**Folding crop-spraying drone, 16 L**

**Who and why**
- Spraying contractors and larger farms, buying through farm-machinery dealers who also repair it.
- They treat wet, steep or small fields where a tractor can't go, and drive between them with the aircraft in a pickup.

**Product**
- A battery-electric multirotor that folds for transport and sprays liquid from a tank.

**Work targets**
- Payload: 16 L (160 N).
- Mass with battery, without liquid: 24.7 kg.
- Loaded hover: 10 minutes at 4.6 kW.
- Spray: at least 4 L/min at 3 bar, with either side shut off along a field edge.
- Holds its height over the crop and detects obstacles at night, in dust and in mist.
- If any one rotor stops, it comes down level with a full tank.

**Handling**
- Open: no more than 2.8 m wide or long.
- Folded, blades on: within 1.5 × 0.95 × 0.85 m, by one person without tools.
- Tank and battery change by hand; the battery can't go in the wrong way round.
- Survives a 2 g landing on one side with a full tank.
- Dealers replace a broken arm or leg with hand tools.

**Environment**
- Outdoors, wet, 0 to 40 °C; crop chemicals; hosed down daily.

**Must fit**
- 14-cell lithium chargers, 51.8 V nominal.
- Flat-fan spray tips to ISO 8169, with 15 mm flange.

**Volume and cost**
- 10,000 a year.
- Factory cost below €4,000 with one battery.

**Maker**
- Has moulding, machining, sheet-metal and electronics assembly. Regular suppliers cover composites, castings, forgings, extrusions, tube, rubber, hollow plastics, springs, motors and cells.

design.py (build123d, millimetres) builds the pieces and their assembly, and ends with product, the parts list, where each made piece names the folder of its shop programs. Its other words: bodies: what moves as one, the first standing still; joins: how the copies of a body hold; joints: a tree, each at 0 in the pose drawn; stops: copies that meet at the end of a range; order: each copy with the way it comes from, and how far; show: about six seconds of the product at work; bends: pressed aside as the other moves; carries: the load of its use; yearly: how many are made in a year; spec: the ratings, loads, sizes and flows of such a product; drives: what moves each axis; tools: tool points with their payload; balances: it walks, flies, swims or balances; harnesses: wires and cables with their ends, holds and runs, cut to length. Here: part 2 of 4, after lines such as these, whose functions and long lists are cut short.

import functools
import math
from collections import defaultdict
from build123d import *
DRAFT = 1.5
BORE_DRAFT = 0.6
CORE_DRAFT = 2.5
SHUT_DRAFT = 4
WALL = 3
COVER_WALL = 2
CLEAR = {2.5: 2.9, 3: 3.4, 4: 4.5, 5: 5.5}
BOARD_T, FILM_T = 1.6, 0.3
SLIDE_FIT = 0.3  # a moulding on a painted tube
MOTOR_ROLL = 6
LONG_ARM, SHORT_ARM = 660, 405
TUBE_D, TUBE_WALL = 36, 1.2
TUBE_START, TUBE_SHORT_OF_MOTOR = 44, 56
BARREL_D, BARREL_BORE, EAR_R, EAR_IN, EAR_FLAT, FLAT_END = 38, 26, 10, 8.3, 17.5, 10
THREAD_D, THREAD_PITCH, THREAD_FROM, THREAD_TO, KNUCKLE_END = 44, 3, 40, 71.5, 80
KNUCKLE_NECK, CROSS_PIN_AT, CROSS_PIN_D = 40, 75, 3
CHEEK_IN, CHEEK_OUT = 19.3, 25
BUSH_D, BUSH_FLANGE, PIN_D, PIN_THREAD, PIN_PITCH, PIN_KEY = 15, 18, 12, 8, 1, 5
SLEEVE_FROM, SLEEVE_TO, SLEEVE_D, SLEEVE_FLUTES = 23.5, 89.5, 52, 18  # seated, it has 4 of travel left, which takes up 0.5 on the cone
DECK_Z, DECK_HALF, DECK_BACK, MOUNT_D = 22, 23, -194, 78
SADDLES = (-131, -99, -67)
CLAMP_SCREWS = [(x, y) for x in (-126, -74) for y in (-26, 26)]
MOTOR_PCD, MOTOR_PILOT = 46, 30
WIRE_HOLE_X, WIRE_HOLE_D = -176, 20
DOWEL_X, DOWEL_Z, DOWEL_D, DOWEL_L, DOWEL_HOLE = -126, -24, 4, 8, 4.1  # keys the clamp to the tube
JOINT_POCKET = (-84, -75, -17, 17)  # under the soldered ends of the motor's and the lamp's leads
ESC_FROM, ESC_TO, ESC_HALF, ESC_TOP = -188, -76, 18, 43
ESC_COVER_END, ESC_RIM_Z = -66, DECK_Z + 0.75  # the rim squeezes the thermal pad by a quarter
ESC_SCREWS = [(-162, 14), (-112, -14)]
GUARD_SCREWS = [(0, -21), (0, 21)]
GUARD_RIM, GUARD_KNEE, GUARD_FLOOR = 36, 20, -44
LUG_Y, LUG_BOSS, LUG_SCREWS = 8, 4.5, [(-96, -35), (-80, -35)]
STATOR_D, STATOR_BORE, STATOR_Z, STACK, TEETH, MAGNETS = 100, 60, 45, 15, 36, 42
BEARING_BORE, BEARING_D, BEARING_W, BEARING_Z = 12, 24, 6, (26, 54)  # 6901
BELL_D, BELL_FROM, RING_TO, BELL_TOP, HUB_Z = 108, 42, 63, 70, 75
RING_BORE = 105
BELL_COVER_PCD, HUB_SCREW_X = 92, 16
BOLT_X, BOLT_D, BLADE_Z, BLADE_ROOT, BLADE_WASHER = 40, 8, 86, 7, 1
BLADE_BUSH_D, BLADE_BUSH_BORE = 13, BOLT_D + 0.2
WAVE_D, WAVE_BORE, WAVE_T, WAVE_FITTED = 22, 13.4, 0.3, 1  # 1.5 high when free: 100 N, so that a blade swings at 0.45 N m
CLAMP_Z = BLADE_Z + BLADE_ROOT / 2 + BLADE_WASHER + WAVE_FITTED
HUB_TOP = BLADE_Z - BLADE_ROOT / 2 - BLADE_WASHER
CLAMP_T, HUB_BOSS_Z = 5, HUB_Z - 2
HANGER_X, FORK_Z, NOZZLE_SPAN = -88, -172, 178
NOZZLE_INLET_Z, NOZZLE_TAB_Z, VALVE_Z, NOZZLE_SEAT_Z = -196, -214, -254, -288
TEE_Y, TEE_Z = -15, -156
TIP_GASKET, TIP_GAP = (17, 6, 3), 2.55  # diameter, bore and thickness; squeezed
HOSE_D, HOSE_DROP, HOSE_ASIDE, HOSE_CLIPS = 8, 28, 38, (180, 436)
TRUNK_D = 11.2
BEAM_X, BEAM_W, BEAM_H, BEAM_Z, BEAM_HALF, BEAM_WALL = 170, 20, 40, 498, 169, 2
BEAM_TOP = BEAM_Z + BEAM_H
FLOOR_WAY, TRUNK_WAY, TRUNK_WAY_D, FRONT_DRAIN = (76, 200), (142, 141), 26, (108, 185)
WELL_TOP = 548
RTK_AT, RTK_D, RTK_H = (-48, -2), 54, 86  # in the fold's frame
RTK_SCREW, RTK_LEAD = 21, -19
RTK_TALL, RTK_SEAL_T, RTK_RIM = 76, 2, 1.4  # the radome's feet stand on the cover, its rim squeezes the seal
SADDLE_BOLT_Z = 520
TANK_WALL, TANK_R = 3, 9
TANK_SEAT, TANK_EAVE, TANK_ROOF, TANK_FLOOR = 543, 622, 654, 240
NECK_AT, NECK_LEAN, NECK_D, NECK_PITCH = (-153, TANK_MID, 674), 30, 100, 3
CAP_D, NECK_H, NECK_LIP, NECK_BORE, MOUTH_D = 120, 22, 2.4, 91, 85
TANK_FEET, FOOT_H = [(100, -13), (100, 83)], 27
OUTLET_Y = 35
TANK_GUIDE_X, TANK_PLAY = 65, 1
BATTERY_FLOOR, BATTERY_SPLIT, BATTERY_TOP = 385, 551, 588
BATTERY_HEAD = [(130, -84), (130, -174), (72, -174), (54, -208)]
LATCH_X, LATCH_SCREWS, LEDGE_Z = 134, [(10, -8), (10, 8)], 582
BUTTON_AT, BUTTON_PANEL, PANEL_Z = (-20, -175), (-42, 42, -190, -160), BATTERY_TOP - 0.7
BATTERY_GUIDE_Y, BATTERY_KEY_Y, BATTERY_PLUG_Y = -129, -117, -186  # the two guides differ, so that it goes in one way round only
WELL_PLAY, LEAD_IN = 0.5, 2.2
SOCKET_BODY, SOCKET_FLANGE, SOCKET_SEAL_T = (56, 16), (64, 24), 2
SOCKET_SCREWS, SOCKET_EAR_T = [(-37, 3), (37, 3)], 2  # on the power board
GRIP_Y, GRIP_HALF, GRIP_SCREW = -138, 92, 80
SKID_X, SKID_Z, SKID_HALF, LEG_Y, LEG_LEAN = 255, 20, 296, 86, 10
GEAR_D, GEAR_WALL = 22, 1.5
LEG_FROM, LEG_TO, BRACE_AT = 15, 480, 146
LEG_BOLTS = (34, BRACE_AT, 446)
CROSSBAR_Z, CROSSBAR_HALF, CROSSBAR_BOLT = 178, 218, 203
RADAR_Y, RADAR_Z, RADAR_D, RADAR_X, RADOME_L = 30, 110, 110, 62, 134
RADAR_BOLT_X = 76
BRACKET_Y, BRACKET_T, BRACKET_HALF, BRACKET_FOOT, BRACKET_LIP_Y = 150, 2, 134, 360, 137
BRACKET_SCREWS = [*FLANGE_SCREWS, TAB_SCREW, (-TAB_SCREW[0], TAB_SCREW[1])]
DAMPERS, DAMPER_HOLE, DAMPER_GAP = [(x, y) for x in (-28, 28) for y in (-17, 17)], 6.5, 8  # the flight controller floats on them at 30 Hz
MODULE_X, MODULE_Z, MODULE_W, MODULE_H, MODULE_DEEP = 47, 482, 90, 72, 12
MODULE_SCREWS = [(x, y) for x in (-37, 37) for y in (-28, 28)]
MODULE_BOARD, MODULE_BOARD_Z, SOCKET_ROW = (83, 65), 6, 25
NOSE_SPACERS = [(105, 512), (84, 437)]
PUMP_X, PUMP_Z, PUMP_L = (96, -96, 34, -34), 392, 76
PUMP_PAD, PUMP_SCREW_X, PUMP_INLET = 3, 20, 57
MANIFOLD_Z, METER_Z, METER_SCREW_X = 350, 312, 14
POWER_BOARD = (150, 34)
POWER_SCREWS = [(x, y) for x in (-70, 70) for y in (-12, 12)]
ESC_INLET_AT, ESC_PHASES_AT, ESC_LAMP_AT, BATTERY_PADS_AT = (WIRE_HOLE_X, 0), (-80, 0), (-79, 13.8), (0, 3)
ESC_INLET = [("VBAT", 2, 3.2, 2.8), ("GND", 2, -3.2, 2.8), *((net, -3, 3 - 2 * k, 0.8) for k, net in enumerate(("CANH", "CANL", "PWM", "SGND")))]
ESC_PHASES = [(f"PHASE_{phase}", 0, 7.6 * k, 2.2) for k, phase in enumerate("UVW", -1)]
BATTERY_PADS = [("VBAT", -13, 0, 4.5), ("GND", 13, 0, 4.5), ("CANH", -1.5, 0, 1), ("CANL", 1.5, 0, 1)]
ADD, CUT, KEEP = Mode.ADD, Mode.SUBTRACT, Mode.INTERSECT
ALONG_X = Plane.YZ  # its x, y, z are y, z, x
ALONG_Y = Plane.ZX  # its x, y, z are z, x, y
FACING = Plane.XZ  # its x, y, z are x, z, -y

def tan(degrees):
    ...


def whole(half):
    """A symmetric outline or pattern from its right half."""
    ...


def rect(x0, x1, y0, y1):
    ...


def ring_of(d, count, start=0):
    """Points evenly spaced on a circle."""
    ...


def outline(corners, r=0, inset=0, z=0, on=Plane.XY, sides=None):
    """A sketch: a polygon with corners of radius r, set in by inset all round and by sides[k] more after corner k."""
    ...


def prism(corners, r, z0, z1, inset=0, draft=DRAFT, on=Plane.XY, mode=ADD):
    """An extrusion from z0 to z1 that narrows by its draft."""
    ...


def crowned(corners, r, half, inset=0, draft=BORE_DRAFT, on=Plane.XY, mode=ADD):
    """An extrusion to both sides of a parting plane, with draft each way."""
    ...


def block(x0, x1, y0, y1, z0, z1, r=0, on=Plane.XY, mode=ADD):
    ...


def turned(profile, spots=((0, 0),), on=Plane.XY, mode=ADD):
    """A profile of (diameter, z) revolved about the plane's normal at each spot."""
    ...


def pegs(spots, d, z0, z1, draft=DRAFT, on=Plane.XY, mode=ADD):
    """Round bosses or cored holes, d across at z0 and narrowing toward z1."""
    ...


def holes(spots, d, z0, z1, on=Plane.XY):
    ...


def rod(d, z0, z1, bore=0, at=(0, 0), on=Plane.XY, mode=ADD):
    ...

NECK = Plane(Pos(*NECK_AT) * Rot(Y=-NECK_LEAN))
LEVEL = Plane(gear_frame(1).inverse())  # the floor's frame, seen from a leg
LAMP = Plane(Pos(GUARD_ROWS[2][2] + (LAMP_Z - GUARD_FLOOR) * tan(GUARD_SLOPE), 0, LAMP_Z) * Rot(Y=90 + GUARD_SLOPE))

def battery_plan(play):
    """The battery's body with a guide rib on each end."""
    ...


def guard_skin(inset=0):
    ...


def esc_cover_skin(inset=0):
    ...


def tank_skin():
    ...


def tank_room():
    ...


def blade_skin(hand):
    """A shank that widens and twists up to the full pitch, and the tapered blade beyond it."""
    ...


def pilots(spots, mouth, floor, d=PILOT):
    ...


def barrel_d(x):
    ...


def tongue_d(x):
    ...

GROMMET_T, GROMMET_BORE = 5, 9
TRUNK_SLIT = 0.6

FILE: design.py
def make_trunk_grommet():
    """Slit, so that it goes round the lead once its plug is through."""
    with BuildPart() as grommet:
        rod(TRUNK_WAY_D, 0, GROMMET_T, TRUNK_D)
        block(0, TRUNK_WAY_D, -TRUNK_SLIT / 2, TRUNK_SLIT / 2, 0, GROMMET_T, mode=CUT)
    return grommet.part


@functools.cache
def knuckle_bore():
    """The wires' way, flattened between the ears."""
    rows = [(-12, BARREL_BORE - 0.6, 2 * EAR_IN - 0.6, 4.7), (4.5, BARREL_BORE + 0.6, 2 * EAR_IN + 0.6, 5.3), (20, 28, 26, 12), (TUBE_START - 1, 30, 30, 14.5)]
    with BuildPart() as bore:
        loft([outline(centred(wide, high), r, z=x, on=ALONG_X) for x, wide, high, r in rows], ruled=True)
    return bore.part


def knuckle(socket):
    """The barrel with its two ears, and the given outline from the thread's start round to the socket's floor."""
    with BuildPart() as piece:
        turned([(0, -12), (barrel_d(-12), -12), (BARREL_D, THREAD_FROM), *socket, (31, TUBE_START - 1), (0, TUBE_START - 1)], on=ALONG_X)
        add(knuckle_bore(), mode=CUT)
        prism([(-EAR_R, -10, 9), (16, -11, 3), (22, -24), (90, -30), (90, 30), (22, 24), (16, 11, 3), (-EAR_R, 10, 9)], 0, -30, 30, draft=0, mode=KEEP)
        prism(whole([(EAR_FLAT + 0.2, -14), (EAR_FLAT + 0.5, FLAT_END - 0.3), (30, FLAT_END - 0.3), (30, 90)]), 0, -30, 30, draft=0, on=ALONG_Y, mode=KEEP)
    return piece.part


SOCKET_D = TUBE_D + 0.15  # bond gap


def make_arm_knuckle():
    with BuildPart() as piece:
        add(knuckle([(THREAD_D, THREAD_FROM), (THREAD_D, THREAD_TO - 2), (KNUCKLE_NECK, THREAD_TO), (KNUCKLE_NECK, KNUCKLE_END), (SOCKET_D + 1, KNUCKLE_END),
                     (SOCKET_D, KNUCKLE_END - 0.5), (SOCKET_D, TUBE_START), (31, TUBE_START)]))
        for way in (1, -1):
            block(-20, FLAT_END, -20, 20, way * EAR_FLAT, way * 25, mode=CUT)
        holes([(0, 0)], PIN_THREAD, -20, 20)
        # The cross pin takes the hole that lies level, where the tube isn't strained; glue goes in by the other.
        holes([(CROSS_PIN_AT, 0)], CROSS_PIN_D, -25, 25)
        holes([(0, CROSS_PIN_AT)], CROSS_PIN_D, -25, 25, ALONG_Y)
    return piece.part


def make_hinge_bush():
    end = EAR_FLAT + 0.1 - CHEEK_OUT
    with BuildPart() as bush:
        turned([(PIN_D + 0.2, end), (BUSH_D - 0.6, end), (BUSH_D + 0.08, end + 0.6), (BUSH_D + 0.08, 0), (BUSH_FLANGE, 0), (BUSH_FLANGE, 1), (PIN_D + 1, 1), (PIN_D + 0.2, 0.6)])
    return bush.part


RELIEF_D, RELIEF_L, ROLLING_D = 6.7, 1.2, PIN_THREAD - 0.65 * PIN_PITCH


def shoulder_profile(head, d, shoulder, thread, blank=0):
    """(diameter, z) of a shoulder screw, or of its blank before rolling; z = 0 under its head."""
    tip, shank = -shoulder - thread, blank or PIN_THREAD
    relief = RELIEF_D if d > PIN_THREAD else ROLLING_D  # a plain shank runs out into its thread
    neck = [(blank, -shoulder)] if blank else [(relief, -shoulder), (relief, -shoulder - RELIEF_L), (shank, -shoulder - RELIEF_L)]
    return [(0, 3), (head - 2, 3), (head, 2), (head, 0), (d, 0), (d, 0.2 - shoulder), (d - 0.4, -shoulder), *neck, (shank, tip + 0.5), (shank - 1, tip), (0, tip)]


def shoulder_screw(head, d, shoulder, thread):
    """It is set with thread lock."""
    with BuildPart() as screw:
        turned(shoulder_profile(head, d, shoulder, thread))
        with BuildSketch(Plane.XY.offset(3)):
            RegularPolygon(PIN_KEY / 2, 6, major_radius=False)
        extrude(amount=-2.5, mode=CUT)
    return screw.part


HINGE_PIN = (16, PIN_D, CHEEK_OUT + 1.2 - EAR_FLAT, EAR_FLAT - EAR_IN)
BOLT_SEAT = CLAMP_Z + CLAMP_T - 1.5
BLADE_BOLT = (14, BOLT_D, 8, 14)


def make_hinge_pin():
    return shoulder_screw(*HINGE_PIN)


def make_blade_bolt():
    return shoulder_screw(*BLADE_BOLT)


SLEEVE_THREAD = (42.5, 76)


def thread_bore(d, pitch, mouth, floor):
    """(diameter, z) at both ends of an inside thread; with a pitch, the cored hole before it is cut."""
    return [(d - pitch + bool(pitch) * 2 * abs(floor - mouth) * tan(BORE_DRAFT), mouth), (d - pitch, floor)]


def lock_sleeve(uncut):
    start, end = SLEEVE_THREAD
    with BuildPart() as sleeve:
        turned([(tongue_d(SLEEVE_FROM) + 1, SLEEVE_FROM), (SLEEVE_D, SLEEVE_FROM), (SLEEVE_D - 1.6, SLEEVE_TO - 10), (45, SLEEVE_TO), (TUBE_D + 1, SLEEVE_TO), (TUBE_D + 1, SLEEVE_TO - 2.5),
                (KNUCKLE_NECK + 0.35, SLEEVE_TO - 2.5), (KNUCKLE_NECK + 0.6, end), *thread_bore(THREAD_D, uncut, start, end)[::-1],
                (tongue_d(start) + 0.02, start), (tongue_d(SLEEVE_FROM + 1) + 0.02, SLEEVE_FROM + 1)])
        pegs(ring_of(SLEEVE_D + 3, SLEEVE_FLUTES), 7.4, SLEEVE_TO, SLEEVE_FROM + 10, 1.5, mode=CUT)
    return sleeve.part


def make_lock_sleeve():
    return lock_sleeve(0)


def arm_tube(length, roll=0):
    """Its holes set the motor's roll."""
    motor = Plane(Pos(length) * Rot(X=roll))
    with BuildPart() as tube:
        rod(TUBE_D, TUBE_START, length - TUBE_SHORT_OF_MOTOR, TUBE_D - 2 * TUBE_WALL, on=ALONG_X)
        holes([(0, CROSS_PIN_AT)], CROSS_PIN_D, -20, 20, ALONG_Y)
        holes([(WIRE_HOLE_X, 0)], WIRE_HOLE_D, 0, TUBE_D, motor)
        holes([(DOWEL_X, 0)], DOWEL_HOLE, -TUBE_D, 0, motor)
    return tube.part


def make_long_arm_tube_ccw():
    return arm_tube(LONG_ARM, MOTOR_ROLL)


def make_long_arm_tube_cw():
    return arm_tube(LONG_ARM, -MOTOR_ROLL)


def make_short_arm_tube():
    return arm_tube(SHORT_ARM)


def make_hose_clip():
    with BuildPart() as clip:
        with BuildSketch():
            Circle(TUBE_D / 2 + 2)
            with Locations((0, -HOSE_DROP)):
                Circle(HOSE_D / 2 + 2)
                Rectangle(5, 14, align=(Align.CENTER, Align.MIN))
                Circle(HOSE_D / 2, mode=CUT)
            Circle(TUBE_D / 2 - 0.4, mode=CUT)
        extrude(amount=3, both=True)
    return clip.part


# ================================================================ motor unit
MOTOR_SCREWS = ring_of(MOTOR_PCD, 4, 45)
MOUNT_UNDER, GUARD_BOSS_Z = DECK_Z - 3.5, 13


@functools.cache
def motor_mount_casting():
    with BuildPart() as mount:
        prism(rect(DECK_BACK, -20, -DECK_HALF, DECK_HALF), 7, DECK_Z, 1)
        pegs([(0, 0)], MOUNT_D, DECK_Z, 1)
        prism([(-200, 0), (-138, 0), (-150, 12), (-200, 14)], 0, -50, 50, draft=0, on=FACING, mode=CUT)
        prism([(-50, 0), (45, 0), (45, 14)], 0, -50, 50, draft=0, on=FACING, mode=CUT)
        prism(rect(DECK_BACK, -20, -DECK_HALF, DECK_HALF), 7, 0, MOUNT_UNDER + 1, 2.6, CORE_DRAFT, mode=CUT)
        pegs([(0, 0)], MOUNT_D - 5.2, 0, MOUNT_UNDER + 1, CORE_DRAFT, mode=CUT)
        pegs([(0, 0)], MOTOR_PCD + 14, DECK_Z, MOUNT_UNDER, 15)
        for x in SADDLES:
            prism(rect(x - 2.5, x + 2.5, -21.8, 21.8), 0, DECK_Z, 1, draft=CORE_DRAFT)
        pegs(CLAMP_SCREWS, 9.5, DECK_Z, 1)
        pegs(ESC_SCREWS, 7, DECK_Z, 15.5, 3)
        prism(rect(*JOINT_POCKET), 2, DECK_Z, DECK_Z - 4.2, -2.2, 3)
        prism(rect(*JOINT_POCKET), 2, DECK_Z, DECK_Z - 2, draft=5, mode=CUT)
        pegs(GUARD_SCREWS, 7.5, DECK_Z, GUARD_BOSS_Z, 3)
        holes([(0, 0)], TUBE_D, -200, -60, ALONG_X)
        pegs([(WIRE_HOLE_X, 0)], WIRE_HOLE_D + 4, 18.2, DECK_Z, 3, mode=CUT)
        pegs([(0, 0)], MOTOR_PILOT + 0.5, MOUNT_UNDER, DECK_Z, 3, mode=CUT)
        pegs(CLAMP_SCREWS, 5.5, DECK_Z, 11, 3, mode=CUT)
    return mount.part


def make_motor_mount():
    with BuildPart() as mount:
        add(motor_mount_casting())
        holes(CLAMP_SCREWS, 4, 1, 12)
        holes(ESC_SCREWS + GUARD_SCREWS, 3, GUARD_BOSS_Z, DECK_Z)
        holes(MOTOR_SCREWS, CLEAR[5], MOUNT_UNDER, DECK_Z)
    return mount.part


CLAMP_EAR_Z = -11


@functools.cache
def tube_clamp_casting():
    with BuildPart() as clamp:
        rod(TUBE_D + 6, -140, -60, on=ALONG_X)
        prism(rect(-134, -65, -30, 30), 0, -1, -30, mode=KEEP)
        for x in (CLAMP_SCREWS[0][0], CLAMP_SCREWS[-1][0]):
            prism(rect(x - 5.5, x + 5.5, -31.5, 31.5), 5, -1, CLAMP_EAR_Z)
        loft([outline(rect(-104, -72, LUG_Y - 1, LUG_Y + 6), 1, z=-12), outline(rect(-103, -73, LUG_Y - 0.4, LUG_Y + 5.4), 1, z=-42)], ruled=True)
        pegs([(DOWEL_X, 0)], 10, -TUBE_D / 2, DOWEL_Z, 3)
        holes([(0, 0)], TUBE_D, -140, -60, ALONG_X)
        pegs(CLAMP_SCREWS, CLEAR[4] + 0.9, -1, CLAMP_EAR_Z, CORE_DRAFT, mode=CUT)
    return clamp.part


LUG_FACE_Z = -22


def make_tube_clamp():
    with BuildPart() as clamp:
        add(tube_clamp_casting())
        block(-110, -66, 0, LUG_Y, -45, LUG_FACE_Z, mode=CUT)
        holes(LUG_SCREWS, 4, -20, 0, FACING)
        holes([(DOWEL_X, 0)], DOWEL_D, DOWEL_Z, 0)
    return clamp.part


@functools.cache
def esc_lead_notch():
    with BuildPart() as notch:
        prism(rect(-72, -58, -17, 17), 0, DECK_Z - 1, DECK_Z + 11, draft=SHUT_DRAFT)
    return notch.part


ESC_BOARD_Z, ESC_SCREW_Z = DECK_Z + 1, ESC_TOP - 2


def make_esc_cover():
    with BuildPart() as cover:
        add(esc_cover_skin())
        for x in (-97, -91, -85):
            prism(rect(x - 1.3, x + 1.3, -20, 20), 1, ESC_TOP - 8, ESC_TOP, draft=3)
        for y in (-18, 18):
            prism(rect(-81, -68, y - 1.3, y + 1.3), 1, ESC_TOP - 8, ESC_TOP - 4, draft=3)
        add(esc_cover_skin(1.8), mode=CUT)
        pegs(ESC_SCREWS, 9, ESC_TOP - 1, ESC_BOARD_Z + BOARD_T, 3.5)
        pegs(ESC_SCREWS, 6.4, ESC_TOP, ESC_SCREW_Z, SHUT_DRAFT, mode=CUT)
        pegs(ESC_SCREWS, 4.1, ESC_BOARD_Z + BOARD_T, ESC_SCREW_Z, 1.2, mode=CUT)
        add(esc_lead_notch(), mode=CUT)
    return cover.part


ESC_PAD = [(DECK_BACK, -DECK_HALF, 7), (ESC_COVER_END, -DECK_HALF, 2), (ESC_COVER_END, DECK_HALF, 2), (DECK_BACK, DECK_HALF, 7)]


def make_esc_thermal_pad():
    """It is the cover's gasket too."""
    thick = ESC_BOARD_Z - DECK_Z
    with BuildPart() as pad:
        prism(ESC_PAD, 0, 0, thick, draft=0)
        holes(ESC_SCREWS, 4, 0, thick)
        holes([(WIRE_HOLE_X, 0)], WIRE_HOLE_D, 0, thick)
        block(*JOINT_POCKET, 0, thick, 2, mode=CUT)
    return pad.part


LEAD_SEAL, LEAD_SEAL_T = whole([(17.2, 0, 0.5), (16.5, 10.3, 0.5)]), 4
LEAD_SEAL_HOLES = [(3.4, [(-6, 5.5), (0, 5.5), (6, 5.5)]), (2, [(13, 5.5)])]


def make_esc_lead_seal():
    """Fills the cover's notch round the leads of motor and lamp."""
    with BuildPart() as seal:
        prism(LEAD_SEAL, 0, 0, LEAD_SEAL_T, draft=0)
        for d, spots in LEAD_SEAL_HOLES:
            holes(spots, d, 0, LEAD_SEAL_T)
    return seal.part


COLLAR_D, COLLAR_FOOT = WIRE_HOLE_D + 4.2, 13.2


def make_wire_collar():
    """Lines the holes in tube and deck, and closes the gap between them."""
    with BuildPart() as collar:
        turned([(WIRE_HOLE_D - 2.4, COLLAR_FOOT), (WIRE_HOLE_D, COLLAR_FOOT), (WIRE_HOLE_D + 0.2, TUBE_D / 2), (COLLAR_D, TUBE_D / 2), (COLLAR_D - 0.4, DECK_Z), (WIRE_HOLE_D - 3, DECK_Z)])
    return collar.part


def bare_board(corners, screws, *wire_pads):
    with BuildPart() as board:
        prism(corners, 2, 0, BOARD_T, draft=0)
        holes(screws, 3.2, 0, BOARD_T)
        for (x, y), pads in wire_pads:
            for _, dx, dy, d in pads:
                holes([(x + dx, y + dy)], d, 0, BOARD_T)
    return board.part


def centred(width, height):
    return rect(-width / 2, width / 2, -height / 2, height / 2)


def make_esc_board():
    return bare_board(rect(ESC_FROM, ESC_TO, -ESC_HALF, ESC_HALF), ESC_SCREWS, (ESC_INLET_AT, ESC_INLET), (ESC_PHASES_AT, ESC_PHASES))


def make_power_board():
    return bare_board(centred(*POWER_BOARD), POWER_SCREWS + SOCKET_SCREWS, (BATTERY_PADS_AT, BATTERY_PADS))


def make_distribution_board():
    return bare_board(centred(*POWER_BOARD), POWER_SCREWS)


def make_flight_controller_board():
    return bare_board(centred(*MODULE_BOARD), MODULE_SCREWS)


def make_spray_board():
    return bare_board(centred(*MODULE_BOARD), MODULE_SCREWS)


@functools.cache
def guard_notch():
    with BuildPart() as notch:
        prism([(-26, GUARD_RIM + 1, 0), (-22, -20, 18), (22, -20, 18), (26, GUARD_RIM + 1, 0)], 0, -75, -40, draft=0, on=ALONG_X)
    return notch.part


@functools.cache
def motor_guard_moulding():
    with BuildPart() as guard:
        add(guard_skin())
        add(guard_skin(COVER_WALL), mode=CUT)
        add(guard_notch(), mode=CUT)
        pegs(GUARD_SCREWS, 12, GUARD_FLOOR + 1, GUARD_BOSS_Z, 0.8)
        pegs(GUARD_SCREWS, 8.4, GUARD_FLOOR, GUARD_BOSS_Z - 2.5, 0.8, mode=CUT)
        holes(GUARD_SCREWS, CLEAR[3], 0, GUARD_BOSS_Z)
        holes([(0, 0)], 8, GUARD_FLOOR, GUARD_FLOOR + 3)
        holes([(-32, 0)], 4, GUARD_FLOOR, GUARD_FLOOR + 3)  # drain
    return guard.part


def make_motor_guard():
    with BuildPart() as guard:
        add(motor_guard_moulding())
        holes([(0, 0)], 8, -4, 1, LAMP)
    return guard.part


BASE_FLOOR, BASE_TOP, SHOULDER_BORE, SEAT_D = DECK_Z + 6, STATOR_Z + STACK, 21, BEARING_D - 0.01


def motor_base_profile(stock=0):
    """(diameter, z) of the cup that carries stator and bearings; with stock, as it is cast."""
    s, low, high, pilot = 2 * stock, BEARING_Z[0] + BEARING_W - stock, BEARING_Z[1] + stock, DECK_Z - 2.5
    lead = 0 if stock else 0.5
    bore = [(SEAT_D - s + 2 * lead, BASE_TOP), (SEAT_D - 1.1 * s, BASE_TOP - 0.5), (SEAT_D - 1.8 * s, high), (SHOULDER_BORE - 2 * s, high),
            (SHOULDER_BORE - s / 2, low), (SEAT_D - 2.2 * s, low), (SEAT_D - 1.1 * s, pilot + 0.5), (SEAT_D - s + 2 * lead, pilot)]
    return [(MOTOR_PILOT + s, pilot), (MOTOR_PILOT + 1.3 * s, DECK_Z - stock), (62, DECK_Z - stock), (62.8 + s / 2, STATOR_Z - 7 + 10 * stock), (62.8 + s / 4, STATOR_Z + stock), (STATOR_BORE + 1.6 * s, STATOR_Z + stock),
            (STATOR_BORE + 1.1 * s, BASE_TOP - 0.5), (STATOR_BORE + s - 2 * lead, BASE_TOP), (56.6, BASE_TOP), (55, BASE_FLOOR + 1), (53, BASE_FLOOR), (33, BASE_FLOOR), (31, BASE_FLOOR + 1), (29.4, BASE_TOP), *bore]


def make_motor_base():
    with BuildPart() as base:
        turned(motor_base_profile())
        holes(MOTOR_SCREWS, 5, DECK_Z, BASE_FLOOR)
    return base.part


BELL_COVER_SCREWS, HUB_SCREWS = ring_of(BELL_COVER_PCD, 4, 45), [(-HUB_SCREW_X, 0), (HUB_SCREW_X, 0)]
BELL_BORE, SPIGOT_D, BELL_COVER_T = BEARING_BORE - 0.03, RING_BORE - 0.05, 2.2
BELL_SPOKES, BELL_WEB_Z, BELL_WINDOW = 8, BELL_TOP - 3.5, [(26, -5, 4), (56, -17.5, 0), (56, 17.5, 0), (26, 5, 4)]
SKIRT_D, SKIRT_H = 116, 8


def bell(stock):
    s, spigot = 2 * stock, BASE_TOP + 0.5
    with BuildPart() as piece:
        turned([(BELL_BORE - s + 0.6, BASE_TOP - stock), (15.4, BASE_TOP - stock), (15.6, BASE_TOP + 1.5), (21, BASE_TOP + 2), (22, HUB_Z - 6.5), (42, HUB_Z - 6.5), (46, BELL_WEB_Z), (100, BELL_WEB_Z),
                (101, spigot), (SPIGOT_D + s, spigot), (SPIGOT_D + 1.2 * s, RING_TO - stock), (BELL_D, RING_TO - stock), (BELL_D - 0.4, BELL_TOP), (46, BELL_TOP), (44, HUB_Z),
                (BELL_BORE - 2 * s, HUB_Z), (BELL_BORE - s, BASE_TOP + 0.3)])
        # The windows run out over the rim: the spokes fan air up through the windings and out under the cover's skirt
        for k in range(BELL_SPOKES):
            prism(BELL_WINDOW, 0, BELL_WEB_Z, BELL_TOP + 1, draft=-3, on=Plane.XY.rotated((0, 0, (k + 0.5) * 360 / BELL_SPOKES)), mode=CUT)
    return piece.part


def make_motor_bell():
    with BuildPart() as piece:
        add(bell(0))
        holes(HUB_SCREWS, 4, RING_TO, HUB_Z)
        holes(BELL_COVER_SCREWS, 2.5, RING_TO, BELL_TOP)
    return piece.part


def make_bell_cover():
    with BuildPart() as cover:
        turned([(46.6, 0), (SKIRT_D - 3.8, 0), (SKIRT_D - 3.2, -SKIRT_H), (SKIRT_D, -SKIRT_H), (SKIRT_D - 0.4, 1), (SKIRT_D - 3, BELL_COVER_T),
                (56, BELL_COVER_T), (49, 4.4), (46.9, 4.4)])
        holes(BELL_COVER_SCREWS, CLEAR[2.5], 0, 3)
    return cover.part


SHAFT_END, SHAFT_HEAD, SHAFT_TAP = BEARING_Z[0] + 0.4, 16, 11


def make_motor_shaft():
    with BuildPart() as shaft:
        turned([(0, SHAFT_END), (BEARING_BORE - 1, SHAFT_END), (BEARING_BORE, SHAFT_END + 0.5), (BEARING_BORE, HUB_Z), (SHAFT_HEAD, HUB_Z), (SHAFT_HEAD, HUB_Z + 2), (SHAFT_HEAD - 1, HUB_Z + 2.5), (0, HUB_Z + 2.5)])
        holes([(0, 0)], 5, SHAFT_END, SHAFT_END + SHAFT_TAP)
        holes([(0, 0)], 4.2, SHAFT_END, SHAFT_END + SHAFT_TAP + 3)
    return shaft.part


SPACER_D, SPACER_BORE, SPACER_L = 15, 12.2, BEARING_Z[1] - BEARING_Z[0] - BEARING_W


def make_bearing_spacer():
    with BuildPart() as spacer:
        rod(SPACER_D, 0, SPACER_L, SPACER_BORE)
    return spacer.part


BLADE_BOLTS = [(BOLT_X, 0), (-BOLT_X, 0)]


@functools.cache
def propeller_hub_casting():
    with BuildPart() as hub:
        prism(centred(2 * BOLT_X + 26, 26), 12.5, HUB_Z, HUB_TOP, draft=3)
        pegs(BLADE_BOLTS, 17, HUB_Z, HUB_BOSS_Z, 15)
        pegs([(0, 0)], 13, HUB_TOP, CLAMP_Z - 0.3, 8)
        pegs([(0, 0)], SHAFT_HEAD + 0.3, HUB_Z, HUB_Z + 3, CORE_DRAFT, mode=CUT)
        pegs([(0, 0)], 7, HUB_Z, CLAMP_Z - 3, 5, mode=CUT)
    return hub.part


def make_propeller_hub():
    with BuildPart() as hub:
        add(propeller_hub_casting())
        holes(HUB_SCREWS, CLEAR[4], HUB_Z, HUB_TOP)
        holes(BLADE_BOLTS, PIN_THREAD, HUB_BOSS_Z, HUB_TOP)
    return hub.part


@functools.cache
def hub_clamp_casting():
    with BuildPart() as clamp:
        prism(centred(2 * BOLT_X, 21), 0, 0, CLAMP_T - 0.8, draft=8)
        pegs(BLADE_BOLTS, 27, 0, CLAMP_T, 8)
        pegs(BLADE_BOLTS, 15, CLAMP_T, BOLT_SEAT - CLAMP_Z, 8, mode=CUT)
    return clamp.part


def make_hub_clamp():
    with BuildPart() as clamp:
        add(hub_clamp_casting())
        holes(BLADE_BOLTS, BOLT_D + 0.2, 0, CLAMP_T)
    return clamp.part


def blade(hand):
    root = [(-14, -14.5, 12), (36, -10, 9), (36, 10, 9), (-14, 14.5, 12)]
    with BuildPart() as piece:
        add(blade_skin(hand))
        crowned(root, 0, BLADE_ROOT / 2, draft=3)
        for way in (1, -1):
            prism(root, 0, way * 4.5, way * 2.1, 3, 15, mode=CUT)
            prism(rect(-20, 10, -20, 20), 0, way * 4.5, way * 2.1, draft=45, mode=CUT)
            pegs([(0, 0)], WAVE_D, way * 2, way * BLADE_ROOT / 2, 15)
            pegs([(0, 0)], BLADE_BUSH_D + 0.2, 0, way * BLADE_ROOT, -BORE_DRAFT, mode=CUT)
    return piece.part


def make_propeller_blade_ccw():
    return blade(1)


def make_propeller_blade_cw():
    return blade(-1)


BLADE_WASHER_D, BLADE_WASHER_BORE, BLADE_BUSH_L = 24, BLADE_BUSH_D + 0.4, CLAMP_Z - HUB_TOP


def make_blade_bush():
    """The bolt, at 12 N m, clamps it between hub and clamp; the blade swings on it."""
    with BuildPart() as bush:
        rod(BLADE_BUSH_D, 0, BLADE_BUSH_L, BLADE_BUSH_BORE)
    return bush.part


def make_blade_washer():
    with BuildPart() as washer:
        rod(BLADE_WASHER_D, 0, BLADE_WASHER, BLADE_WASHER_BORE)
    return washer.part


# ================================================================ spray gear
NOZZLE_STEM, NOZZLE_SCREW_IN, TEE_SCREW_Z = 14, 15, TEE_Z - 16


def make_nozzle_hanger():
    """x along the tube from the stem, y up from the tube's axis, z from its flat back."""
    end = NOZZLE_SPAN / 2 - NOZZLE_STEM / 2
    shape = whole([(17, -24), (17, -46), (11, -62), (10, FORK_Z + 12, 10), (44, FORK_Z + 2, 60), (end, FORK_Z - 20), (end, NOZZLE_TAB_Z - 10), (end - 17, NOZZLE_TAB_Z - 10),
                   (end - 19, FORK_Z - 30, 8), (38, FORK_Z - 16, 40), (10, FORK_Z - 10, 30)])
    tabs, lug = whole([(NOZZLE_SPAN / 2 - NOZZLE_SCREW_IN, NOZZLE_TAB_Z)]), [(x - HANGER_X, z) for x, z in LUG_SCREWS]
    with BuildPart() as hanger:
        prism(shape, 4, 0, 2 * LUG_Y, draft=1)
        prism(shape, 4, 2 * LUG_Y, WALL, 2.4, 1, mode=CUT)
        pegs([(0, TEE_SCREW_Z)], 7, 1, 2 * LUG_Y)
        for y in (-50, -75, -100, -125, -150):
            prism(rect(-9.2 - 5.5 * (y == -50), 9.2 + 5.5 * (y == -50), y - 1, y + 1), 0, 1, 2 * LUG_Y - 1, draft=1)
        for mouth in (0, 2 * LUG_Y):
            pilots([(0, TEE_SCREW_Z)], mouth, LUG_Y)
        for x, y in tabs:
            prism(rect(x - 6 - 3 * (x < 0), x + 6 + 3 * (x > 0), y - 5.4, y + 5.4), 0, 2 * LUG_Y, WALL, draft=1, mode=CUT)
        prism(rect(-15.5, 15.5, -43, -25.5), 0, 1, LUG_BOSS)
        pegs(lug, CLEAR[4], 0, LUG_BOSS, -1, mode=CUT)
        holes(tabs, CLEAR[4], 0, WALL)
    return hanger.part


SPIGOT_THREAD, SPIGOT_PITCH, CAP_THREAD_L = 20, 1.5, 11
NOZZLE_CAP_L, VALVE_CAP_L, CAP_FLOOR, CAP_RIBS = 18, 22, 2.5, ring_of(25.5, 8, 22.5)
# Bayonet and keyed tip of the trade's quick caps
BAYONET_D, BAYONET_TURN, BAYONET_LUG, LUG_REACH, LUG_SEAT, BAYONET_CREST = 17, 60, 3, 10.6, 3.5, 0.45
TIP_D, TIP_FLATS, FAN_TURN = 10.5, 8, 10


def ribbed_cap(length, inside, ribs_at):
    turned([(26, 0), (25, length - 3), (21, length), *inside])
    pegs(ribs_at, 3.5, 0, length - 5, 2)


def bayonet_window(way, reach=16, mode=CUT):
    """A lug rides up its ramp and over a crest into a notch, where the squeezed gasket keeps it."""
    seat, roof = LUG_SEAT + 0.1, LUG_SEAT + BAYONET_LUG + 0.8
    ramp = [(-7.6, seat - 1), (-3, seat - 1), (3.4, seat + BAYONET_CREST), (4.2, seat), (6.5, seat), (6.5, roof), (-7.6, roof)]
    return prism(ramp, 0, 2, reach, draft=-1, on=Plane(Rot(Z=90 * way) * ALONG_X.location), mode=mode)


@functools.cache
def nozzle_cap_bore():
    """The spigot's room, with a groove for each lug and the keyed hole of the tip."""
    floor, aside = NOZZLE_CAP_L - CAP_FLOOR, LUG_REACH * math.sin(math.radians(BAYONET_TURN / 2))
    with BuildPart() as bore:
        pegs([(0, 0)], BAYONET_D + 0.8, 0, floor, 1)
        for way in (1, -1):
            prism([(0, -aside - 2.2), (8.6, -aside - 2.2), (LUG_REACH + 0.2, 1.2 - aside), (LUG_REACH + 0.2, 2.9 - aside), (0, 2.9 - aside)], 0, 0, LUG_SEAT + 1, draft=1,
                  on=Plane.XY.rotated((0, 0, 90 * way)))
        prism(centred(TIP_D + 0.3, TIP_FLATS + 0.2), 2.5, floor, NOZZLE_CAP_L, draft=0, on=Plane.XY.rotated((0, 0, -FAN_TURN)))
    return bore.part


def make_nozzle_cap():
    with BuildPart() as cap:
        ribbed_cap(NOZZLE_CAP_L, [(0, NOZZLE_CAP_L), (0, 0)], [(x, y) for x, y in CAP_RIBS if abs(x) > abs(y)])
        add(nozzle_cap_bore(), mode=CUT)
        for way in (1, -1):
            prism(rect(way * 11, way * 19, -1.5, 1.5), 1, 0, 14, draft=2)
            bayonet_window(way)
    return cap.part


def valve_cap(uncut):
    floor, minor = VALVE_CAP_L - CAP_FLOOR, SPIGOT_THREAD - SPIGOT_PITCH
    with BuildPart() as cap:
        ribbed_cap(VALVE_CAP_L, [(8, VALVE_CAP_L), (8, floor), (minor - 0.3, floor), *([] if uncut else [(minor, CAP_THREAD_L)]),
                                 *thread_bore(SPIGOT_THREAD, uncut, 0, CAP_THREAD_L)[::-1]], CAP_RIBS)
    return cap.part


def make_tip_gasket():
    d, bore, thick = TIP_GASKET
    with BuildPart() as gasket:
        rod(d, 0, thick, bore)
    return gasket.part


def make_valve_cap():
    return valve_cap(0)


def make_tank():
    with BuildPart() as tank:
        add(tank_skin())
        add(tank_room(), mode=CUT)
        holes([(0, OUTLET_Y)], 20, TANK_FLOOR - 1, TANK_FLOOR + 6)
        holes([(0, 0)], MOUTH_D, -NECK_H - 2 * TANK_WALL, 0, NECK)
    return tank.part


NECK_THREAD_L, NECK_ROOT = 13, NECK_D - 4


def filler_neck(stock):
    with BuildPart() as neck:
        turned([(NECK_BORE + 0.5, -NECK_H), (NECK_D + 2, -NECK_H), (NECK_D + 2, 2.5 - NECK_H),
                *([(NECK_D + 0.6, 2.5 - NECK_H)] if stock else [(NECK_ROOT, 2.5 - NECK_H), (NECK_ROOT, -NECK_THREAD_L), (NECK_D, -NECK_THREAD_L)]), (NECK_D + stock, 0),
                (NECK_ROOT, 0), (NECK_ROOT - 0.6, NECK_LIP), (NECK_BORE, NECK_LIP)])
    return neck.part


def make_filler_neck():
    return filler_neck(0)


CAP_SEAT = 4
VENT_SEAT, VENT_STEM, AIR_HOLES = CAP_SEAT + 3, 4, ring_of(13, 6)
CAP_TOP = VENT_SEAT + 2.4


def tank_cap(uncut):
    """The gasket lies captive in the relief behind the thread."""
    with BuildPart() as cap:
        turned([(VENT_STEM, VENT_SEAT), (26, VENT_SEAT), (76, CAP_SEAT + 2), (84, CAP_SEAT), *thread_bore(NECK_D, uncut, -14, CAP_SEAT)[::-1],
                (NECK_D + 4, -14), (NECK_D + 5, CAP_SEAT), (CAP_D - 8, CAP_SEAT), (CAP_D - 5.6, CAP_SEAT - 2), (CAP_D - 4.4, -14),
                (CAP_D, -14), (CAP_D - 1, CAP_SEAT - 1), (CAP_D - 6, CAP_SEAT + 2.4), (CAP_D - 8, CAP_SEAT + 3.6), (CAP_D - 12, CAP_SEAT + 3.6), (CAP_D - 14, CAP_SEAT + 2.4),
                (86, CAP_SEAT + 2.4), (78, CAP_SEAT + 4.4), (26, CAP_TOP), (VENT_STEM, CAP_TOP)])
        holes(AIR_HOLES, 2.5, VENT_SEAT, CAP_TOP)
        for turn in range(0, 360, 90):
            prism(rect(CAP_D / 2 - 1.8, CAP_D / 2 + 5, -2, 2), 1, -14, CAP_SEAT - 1.5, on=Plane.XY.rotated((0, 0, turn)))
        for way in (1, -1):
            prism(rect(-1.2, 1.2, way * 39.5, way * 55), 1, CAP_SEAT + 2.2, CAP_TOP)
    return cap.part


def make_tank_cap():
    return tank_cap(0)


GASKET_D, GASKET_BORE = NECK_D + 0.4, 86


def make_cap_gasket():
    with BuildPart() as gasket:
        rod(GASKET_D, 0, 2, GASKET_BORE)
    return gasket.part


def make_filler_strainer():
    """Hangs in the tank's mouth, inside the cap's seal."""
    top = NECK_H + NECK_LIP - 0.6
    with BuildPart() as basket:
        turned([(0, -40), (78, -40), (MOUTH_D - 1, 0), (NECK_BORE - 1, 0), (NECK_BORE - 2, top), (NECK_BORE - 5, top), (NECK_BORE - 5.6, 2), (MOUTH_D - 4, 2), (75, -38.4), (0, -38.4)])
        for x in range(-30, 31, 4):
            half = math.sqrt(34**2 - x**2)
            block(x - 0.8, x + 0.8, -half, half, -41, -38, mode=CUT)
        block(-35, 35, -1.5, 1.5, -40, -38.4)
    return basket.part


def make_tank_foot():
    with BuildPart() as foot:
        turned([(0, -FOOT_H), (20, -FOOT_H), (24, WALL - FOOT_H), (28, 0), (22, 0), (18, WALL - FOOT_H), (0, WALL - FOOT_H)])
    return foot.part

# ================================================================ battery
def battery_body(inset=0, top=WELL_TOP, mode=ADD):
    """It tapers like its well, and its foot is bevelled."""
    floor, bevel = BATTERY_FLOOR + inset, LEAD_IN - inset / 2
    return loft([outline(battery_plan(0), 2.5, inset + (top - z) * tan(BORE_DRAFT) + more, z) for z, more in ((top, 0), (floor + bevel, 0), (floor, bevel))], ruled=True, mode=mode)


def make_battery_case():
    with BuildPart() as case:
        battery_body()
        prism(whole(BATTERY_HEAD), 7, BATTERY_SPLIT, WELL_TOP)
        battery_body(COVER_WALL, BATTERY_SPLIT, CUT)
        block(-27, 27, BATTERY_PLUG_Y - 7, BATTERY_PLUG_Y + 7, WELL_TOP, BATTERY_SPLIT, 2, mode=CUT)
    return case.part


def battery_head(inset=0, mode=ADD):
    return prism(whole(BATTERY_HEAD), 7, BATTERY_SPLIT, BATTERY_TOP - inset, inset, mode=mode)


GRIP_SCREWS = whole([(GRIP_SCREW, GRIP_Y)])
CHARGE_LAMPS = [(BUTTON_AT[0] + 18 + 9 * k, BUTTON_AT[1]) for k in range(4)]


def make_battery_lid():
    with BuildPart() as lid:
        battery_head()
        chamfer(lid.faces().sort_by(Axis.Z)[-1].edges(), 1.5)
        prism(rect(-LATCH_X, 6 - LATCH_X, BATTERY_GUIDE_Y - 13, BATTERY_GUIDE_Y + 13), 1, BATTERY_SPLIT, LEDGE_Z, draft=BORE_DRAFT)
        prism(rect(4.4 - LATCH_X, -120, BATTERY_GUIDE_Y - 10, BATTERY_GUIDE_Y + 10), 1, BATTERY_SPLIT, LEDGE_Z - WALL, draft=BORE_DRAFT, mode=CUT)
        battery_head(WALL, CUT)
        block(*BUTTON_PANEL, PANEL_Z, BATTERY_TOP, 3, mode=CUT)
        block(-70, 62, -118, -94, PANEL_Z, BATTERY_TOP, 3, mode=CUT)
        # corner panels and grip grooves of the rear tab
        for side in (1, -1):
            prism(rect(side * 26, side * 50, -204, -195), 2, BATTERY_TOP, PANEL_Z, draft=20, mode=CUT)
        for y in (-202, -197):
            prism(rect(-21, 21, y - 1.2, y + 1.2), 1, BATTERY_TOP, PANEL_Z, draft=20, mode=CUT)
        pegs(GRIP_SCREWS, 9, BATTERY_TOP - 1, BATTERY_TOP - 14)
        holes(GRIP_SCREWS, 3.4, BATTERY_TOP - 14, BATTERY_TOP)
        holes([BUTTON_AT], 14.4, BATTERY_TOP - 4, BATTERY_TOP)
        holes(CHARGE_LAMPS, 4.4, BATTERY_TOP - 4, BATTERY_TOP)
    return lid.part


BUTTON_FILM = rect(*(edge + way * 0.3 for edge, way in zip(BUTTON_PANEL, (1, -1, 1, -1))))


def make_button_film():
    """Seals the button and the charge lamps."""
    with BuildPart() as film:
        prism(BUTTON_FILM, 3, 0, FILM_T, draft=0)
    return film.part


def make_socket_seal():
    with BuildPart() as seal:
        prism(centred(*SOCKET_FLANGE), 4, 0, SOCKET_SEAL_T, draft=0)
        prism(centred(*SOCKET_BODY), 2, 0, SOCKET_SEAL_T, draft=0, mode=CUT)
    return seal.part


GRIP_T = 4.5


def make_battery_handle():
    with BuildPart() as handle:
        crowned(whole([(30, 21, 60), (64, 0, 10), (GRIP_HALF, 0, 0), (GRIP_HALF, GRIP_T, 2), (65.3, GRIP_T, 6), (31.3, 21 + GRIP_T, 64)]), 0, 14, on=FACING)
        holes(whole([(GRIP_SCREW, 0)]), CLEAR[4], -1, 6)
    return handle.part


def make_battery_bumper():
    """Caps a top corner of the lid; the origin is over the corner of the lid's rim, level with its top."""
    deep = BATTERY_SPLIT - BATTERY_TOP
    with BuildPart() as bumper:
        prism([(1.8, 1.8, 8), (-26, 1.8), (-26, -10), (-10, -26), (1.8, -26)], 1, deep, 1.8)
        prism(rect(-60, 0, -60, 0), 7, deep, 0, mode=CUT)
    return bumper.part


def make_battery_latch():
    """One hand holds it open while the other lifts the battery; a rib stops it before it is overbent."""
    hook = LEDGE_Z - WELL_TOP + 0.5
    with BuildPart() as latch:
        crowned([(0, 0), (16, 0), (16, WALL), (2.6, WALL, 2), (2.2, hook + 6), (6, hook + 12), (4, hook + 13), (-2.6, hook + 1), (-2.6, hook), (0, hook)], 0, 13, on=FACING)
        crowned([(5, 1), (15.5, 1), (15.5, 6), (7.5, hook - 4), (5, hook - 4)], 0, 1.8, on=FACING)
        holes(LATCH_SCREWS, CLEAR[3], -1, 4)
    return latch.part


# ================================================================ landing gear
FITTING_D, FITTING_BORE, TROUGH_D, BOLT_FACE = 29, GEAR_D + SLIDE_FIT, GEAR_D + 0.06, 15


def gear_tube(start, end, on=Plane.XY):
    return rod(GEAR_D, start, end, GEAR_D - 2 * GEAR_WALL, on=on)


def make_leg():
    with BuildPart() as leg:
        gear_tube(LEG_FROM, LEG_TO)
        holes([(0, z) for z in LEG_BOLTS[:2]], CLEAR[4], -20, 20, ALONG_X)
        holes([(LEG_BOLTS[2], 0)], CLEAR[4], -20, 20, ALONG_Y)
    return leg.part


def make_skid():
    with BuildPart() as skid:
        gear_tube(-SKID_HALF, SKID_HALF, ALONG_Y)
        holes(whole([(LEG_Y, 0)]), CLEAR[4], -20, 20, ALONG_X)
    return skid.part


def make_crossbar():
    with BuildPart() as bar:
        gear_tube(-CROSSBAR_HALF, CROSSBAR_HALF, ALONG_X)
        holes(whole([(CROSSBAR_BOLT, 0), (RADAR_BOLT_X, 0)]), CLEAR[4], -20, 20)
    return bar.part


def bolt_bosses(spots, on):
    for way in (1, -1):
        pegs(spots, 12, 0, way * BOLT_FACE, 3, on)
    holes(spots, CLEAR[4], -BOLT_FACE, BOLT_FACE, on)


def leg_bore(stop, mouth, end, mode=CUT):
    """A socket for a leg, cored on beyond the shoulder that stops it."""
    flare = lambda z: 2 * abs(z - stop) * tan(BORE_DRAFT)
    return turned([(0, mouth), (FITTING_BORE + flare(mouth), mouth), (FITTING_BORE, stop), (GEAR_D - 2, stop), (GEAR_D - 2 - flare(end), end), (0, end)], mode=mode)


SADDLE = Plane(Pos(Z=-LEG_TO) * LEVEL.location * Pos(BEAM_X, 0, BEAM_Z))  # the beam's underside, seen from a leg's top
SADDLE_HALF = BEAM_W / 2 + 4


@functools.cache
def leg_socket_moulding():
    slot, bolt = (BEAM_W + SLIDE_FIT) / 2, SADDLE_BOLT_Z - BEAM_Z
    with BuildPart() as socket:
        rod(FITTING_D, -46, 8)
        split(bisect_by=SADDLE.offset(-2), keep=Keep.BOTTOM)
        crowned(whole([(SADDLE_HALF, -4, 2), (SADDLE_HALF, bolt + 11), (slot + 0.8, bolt + 11), (slot, bolt + 9), (slot, 0)]), 0, 16, on=Plane(SADDLE.location * FACING.location))
        bolt_bosses([(LEG_BOLTS[2] - LEG_TO, 0)], ALONG_Y)
        leg_bore(0, -47, 9)
    return socket.part


def make_leg_socket():
    with BuildPart() as socket:
        add(leg_socket_moulding())
        holes([(0, SADDLE_BOLT_Z - BEAM_Z)], CLEAR[5], -20, 20, Plane(SADDLE.location * ALONG_X.location))
    return socket.part


def make_skid_tee():
    with BuildPart() as tee:
        rod(FITTING_D, -23, 23, on=ALONG_Y)
        rod(FITTING_D - 0.6, 0, 48)
        bolt_bosses([(0, 0), (0, LEG_BOLTS[0])], ALONG_X)
        leg_bore(LEG_FROM, 49, 0)
        for way in (1, -1):
            pegs([(0, 0)], FITTING_BORE, 0, way * 24, -BORE_DRAFT, ALONG_Y, CUT)
    return tee.part


CROSSBAR_END = Plane(Pos(Z=-BRACE_AT) * LEVEL.location * Pos(CROSSBAR_HALF, 0, CROSSBAR_Z) * ALONG_X.location)  # seen from a brace
CROSSBAR_UP = Plane(CROSSBAR_END.location * ALONG_Y.location)
BRACE_EYES = [(0, -LEG_Y), (0, LEG_Y)]
TROUGH_L = 28


@functools.cache
def side_brace_moulding():
    with BuildPart() as brace:
        # trough for the crossbar
        rod(FITTING_D, -TROUGH_L, 6, on=CROSSBAR_END)
        prism([(-4, -BOLT_FACE), (4, -BOLT_FACE), (8, -11), (-8, -11)], 0, -TROUGH_L, 6, draft=0, on=CROSSBAR_END)
        block(-20, 20, -3, 20, -30, 10, on=CROSSBAR_END, mode=CUT)
        holes([(0, 0)], TROUGH_D, -30, 10, CROSSBAR_END)
        arch = whole([(20, 30, 60), (LEG_Y - 11.7, 14, 0), (LEG_Y - 11.7, -15, 0), (30, -1.5, 80)])
        crowned(arch, 0, 7, draft=DRAFT, on=ALONG_X)
        prism(arch, 0, 7, -4, WALL, on=ALONG_X, mode=CUT)
        for y, low, high in whole([(13, 0.5, 28), (44, -3.5, 21.5)]):
            prism(rect(y - 1.2, y + 1.2, low, high), 0, -5, 6, on=ALONG_X)
        pegs(BRACE_EYES, FITTING_D, -16, 16, 0)
        bolt_bosses(whole([(LEG_Y, 0)]), ALONG_X)
        for way in (1, -1):
            pegs(BRACE_EYES, FITTING_BORE, 0, way * 17, -BORE_DRAFT, mode=CUT)
    return brace.part


def make_side_brace():
    with BuildPart() as brace:
        add(side_brace_moulding())
        holes([(CROSSBAR_BOLT - CROSSBAR_HALF, 0)], CLEAR[4], -20, 0, CROSSBAR_UP)
    return brace.part


def make_skid_pad():
    """z = 0 at the skid's end."""
    with BuildPart() as pad:
        rod(2 * SKID_Z, -44, 8)
        fillet(pad.edges().filter_by(GeomType.CIRCLE), 6)
        holes([(0, 0)], GEAR_D - 0.6, -44, 0)
    return pad.part


# ================================================================ radar, antennas and avionics
RADAR_EYE = (-RADAR_Y, CROSSBAR_Z - RADAR_Z)
RADAR_CUP, RADAR_MOTOR_SCREWS = 30, [(-14, 0), (14, 0)]


@functools.cache
def radar_base_moulding():
    """z along the crossbar, from the radome's rim."""
    x, y = RADAR_EYE
    with BuildPart() as base:
        prism(rect(x - 15.15, x + 15.15, y - 15.15, y + 15.15), 13.5, 0, RADAR_CUP, draft=BORE_DRAFT)
        prism(rect(x - 14, x + 14, 20, y), 0, 0, WALL)
        for rib, low in ((x - 12, 4), (x + 12, 28)):
            loft([outline(rect(rib - 1.5, rib + 1.5, low, y - 7), z=1), outline(rect(rib - 1.1, rib + 1.1, max(low + 1, 46 * (low < 9)), y - 8), z=RADAR_CUP - 2)], ruled=True)
        holes([(0, 0)], 68, 0, RADAR_CUP)
        turned([(0, RADAR_CUP), (66, RADAR_CUP), (70, RADAR_CUP - 2), (72, WALL + 0.2), (RADAR_D - 1, WALL + 0.2), (RADAR_D, 0), (RADAR_D - 4.2, 0), (RADAR_D - 4.5, -6), (RADAR_D - 8, -6),
                (RADAR_D - 8.5, 0), (66.5, 0), (64.5, RADAR_CUP - WALL), (0, RADAR_CUP - WALL)])
        pegs([RADAR_EYE], FITTING_BORE, 0, RADAR_CUP, -BORE_DRAFT, mode=CUT)
        pegs([RADAR_EYE], FITTING_BORE + 1.2, 0, 0.7, 45, mode=CUT)
        holes(RADAR_MOTOR_SCREWS, CLEAR[3], 20, RADAR_CUP)
        holes([(0, 0)], 10, 20, RADAR_CUP)
    return base.part


def make_radar_base():
    x, y = RADAR_EYE
    with BuildPart() as base:
        add(radar_base_moulding())
        holes([(RADAR_BOLT_X - RADAR_X, x)], CLEAR[4], y - 17, y + 17, ALONG_Y)
    return base.part


TURNTABLE_Z, TURNTABLE_BRIM, TURNTABLE_T, TURNTABLE_D = 2, -9, 2.5, 96
TURNTABLE_SCREWS, ARRAY_SCREWS = [(0, -14), (0, 14)], [(-31, 0), (31, 0)]
COIL_BORE, COIL_T, COIL_WAY = 72, 2, 29


def make_radar_turntable():
    top, brim, t = TURNTABLE_Z, TURNTABLE_BRIM, TURNTABLE_T
    with BuildPart() as table:
        turned([(0, top), (46, top), (47, brim + t), (TURNTABLE_D, brim + t), (TURNTABLE_D, brim), (42, brim), (41, top - t), (0, top - t)])
        holes(TURNTABLE_SCREWS + ARRAY_SCREWS, CLEAR[3], brim, top)
        holes([(0, -COIL_WAY), (0, COIL_WAY)], 8, brim, top)
    return table.part


def make_radar_radome():
    with BuildPart() as radome:
        pegs([(0, 0)], RADAR_D, 0, -RADOME_L, 0.8)
        fillet(radome.faces().sort_by(Axis.Z)[0].edges(), 10)
        offset(amount=-COVER_WALL, openings=radome.faces().sort_by(Axis.Z)[-1])
    return radome.part


@functools.cache
def rtk_skin(inset=0):
    with BuildPart() as skin:
        shape = [(-10, -10, 0), (RTK_D / 2 + 0.4, -10, 0), (RTK_D / 2 - 0.6, 16, 5), (17.5, 23, 5), (12.5, RTK_H, 8), (-10, RTK_H, 0)]
        revolve(outline(shape, 0, inset, on=FACING) & outline(rect(0, 40, RTK_RIM, 100), on=FACING), Axis.Z)
    return skin.part


def make_rtk_radome():
    screws = [(0, -RTK_SCREW), (0, RTK_SCREW)]
    with BuildPart() as wells:
        pegs(screws, 11, 26, 0)
        # crossed ribs that centre the antenna's top and hold it down
        for x, y in ((14, 0.8), (0.8, 14)):
            prism(rect(-x, x, -y, y), 0, 88, 72, draft=1)
        pegs([(0, 0)], 19.8, 70, RTK_RIM + RTK_TALL, mode=CUT)
        add(rtk_skin(1), mode=KEEP)
    with BuildPart() as radome:
        add(rtk_skin())
        add(rtk_skin(COVER_WALL), mode=CUT)
        add(wells.part)
        pegs(screws, 7, RTK_RIM + 1, 0)
        pegs(screws, 7, 26, WALL, 1, mode=CUT)
        holes(screws, CLEAR[3], 0, WALL)
    return radome.part


def make_rtk_seal():
    """Sticks to antenna and radome, and comes off with them."""
    with BuildPart() as seal:
        rod(RTK_D, 0, RTK_SEAL_T)
        holes([(0, -RTK_SCREW), (0, RTK_SCREW)], 7.2, 0, RTK_SEAL_T)
        holes([(RTK_LEAD, 0)], 9, 0, RTK_SEAL_T)
    return seal.part


BRACKET_FLANGE_Y, BRACKET_TOP_HALF, BRACKET_LIP_HALF, BRACKET_TONGUE = 183, 112, 124, 26
BRACKET_LIP = [(BRACKET_LIP_HALF, 334, 6), (BRACKET_TONGUE, 334, 6), (BRACKET_TONGUE, METER_Z - 16, 6)]
CHEEK_FROM, CHEEK_TO, TAB_FROM, TAB_TO, TAB_END = 370, 526, 171, 188, 116
BRACKET_CHEEK = [(BRACKET_Y + 18, CHEEK_FROM, 4), (TAB_TO, CHEEK_TO, 0)]
BUFFER_SCREWS = whole([(TANK_GUIDE_X, 346)])
PUMP_SCREWS = [(x + dx, PUMP_Z) for x in PUMP_X for dx in (-PUMP_SCREW_X, PUMP_SCREW_X)]
METER_SCREWS = whole([(METER_SCREW_X, METER_Z)])
MODULE_HOLES = [(MODULE_X + x, MODULE_Z + z) for x, z in MODULE_SCREWS]
DAMPER_HOLES = [(x - MODULE_X, MODULE_Z + z) for x, z in DAMPERS]
BRACKET_HOLES = [(CLEAR[4], PUMP_SCREWS), (CLEAR[3], MODULE_HOLES + whole(NOSE_SPACERS)), (DAMPER_HOLE, DAMPER_HOLES), (44, whole([(MODULE_X, MODULE_Z)]))]


def make_equipment_bracket():
    """Two cheeks, bolted to the frame, and a step across the foot keep the plate from swinging."""
    back, top, t, lip, foot, side = BRACKET_Y, BEAM_TOP, BRACKET_T, BRACKET_LIP_Y, BRACKET_FOOT, BRACKET_HALF
    edge = side - 2 * t
    with BuildPart() as cheek:
        prism([(edge - t, back), (side, back, 2 * t), (side, TAB_TO), (side - t, TAB_TO), (side - t, back + t, t), (edge - t, back + t)], 0, CHEEK_FROM, CHEEK_TO, draft=0)
        prism([(back, CHEEK_FROM), *BRACKET_CHEEK, (back, CHEEK_TO)], 0, 0, side, draft=0, on=ALONG_X, mode=KEEP)
        prism([(side, CHEEK_TO), (side, top, 2 * t), (TAB_END, top), (TAB_END, top - t), (side - t, top - t, t), (side - t, CHEEK_TO)], 0, -TAB_FROM, -TAB_TO, draft=0, on=FACING)
    with BuildPart() as bracket:
        prism([(lip, 280), (lip + t, 280), (lip + t, foot, t), (back + t, foot, 2 * t), (back + t, top - t, t), (BRACKET_FLANGE_Y, top - t), (BRACKET_FLANGE_Y, top), (back, top, 2 * t),
               (back, foot + t, t), (lip, foot + t, 2 * t)], 0, -side, side, draft=0, on=ALONG_X)
        prism(whole([(BRACKET_TOP_HALF, top + 1), (BRACKET_TOP_HALF, CHEEK_TO, 3), (edge, CHEEK_TO), (edge, CHEEK_FROM), (BRACKET_LIP_HALF, CHEEK_FROM, 3), *BRACKET_LIP]),
              0, -200, -130, draft=0, on=FACING, mode=KEEP)
        add([cheek.part, cheek.part.mirror(Plane.YZ)])
        for d, spots in BRACKET_HOLES:
            holes(spots, d, -back - t, -back, FACING)
        holes(METER_SCREWS + BUFFER_SCREWS, CLEAR[4], -lip - t, -lip, FACING)
        holes(BRACKET_SCREWS, CLEAR[5], top - t, top)
    return bracket.part


PUMP_FACE = centred(56, 46)


def make_pump_damper():
    with BuildPart() as damper:
        prism(PUMP_FACE, 6, 0, PUMP_PAD, draft=0)
        holes(whole([(PUMP_SCREW_X, 0)]), CLEAR[4], 0, PUMP_PAD)
    return damper.part


def make_module_case():
    with BuildPart() as case:
        prism(centred(MODULE_W, MODULE_H), 5, MODULE_DEEP, 0)
        prism(centred(MODULE_W, MODULE_H), 5, MODULE_DEEP, COVER_WALL, COVER_WALL, mode=CUT)
        pegs(MODULE_SCREWS, 7.5, 1, MODULE_BOARD_Z)
        pegs(MODULE_SCREWS, CLEAR[3] + 0.3, MODULE_BOARD_Z, 0, mode=CUT)
        holes(DAMPERS, DAMPER_HOLE, 0, COVER_WALL)
    return case.part


MODULE_SEAL, MODULE_SEAL_W, MODULE_SEAL_T = (82, 39), 3, 2


def make_module_lid():
    top, rib = MODULE_DEEP + COVER_WALL, MODULE_BOARD_Z + BOARD_T + 0.7 * MODULE_SEAL_T
    with BuildPart() as lid:
        prism(centred(*MODULE_SEAL), 5, MODULE_DEEP, rib, 0.7)
        prism(centred(*MODULE_SEAL), 5, rib, MODULE_DEEP, 2.2, mode=CUT)
        prism(centred(MODULE_W, MODULE_H), 5, MODULE_DEEP, top)
        pegs(MODULE_SCREWS, 7, MODULE_DEEP, MODULE_BOARD_Z + BOARD_T)
        pegs(MODULE_SCREWS, 7, top, top + 2)
        pilots(MODULE_SCREWS, MODULE_BOARD_Z + BOARD_T, top + 2)
        for y in (-SOCKET_ROW, SOCKET_ROW):
            block(-32, 32, y - 5.5, y + 5.5, MODULE_DEEP, top, 1.5, mode=CUT)
        holes([(0, 0)], 3, MODULE_DEEP, top)  # lets the barometers breathe
    return lid.part


def make_module_seal():
    with BuildPart() as seal:
        prism(centred(*MODULE_SEAL), 5, 0, MODULE_SEAL_T, draft=0)
        prism(centred(*MODULE_SEAL), 5, 0, MODULE_SEAL_T, MODULE_SEAL_W, 0, mode=CUT)
    return seal.part
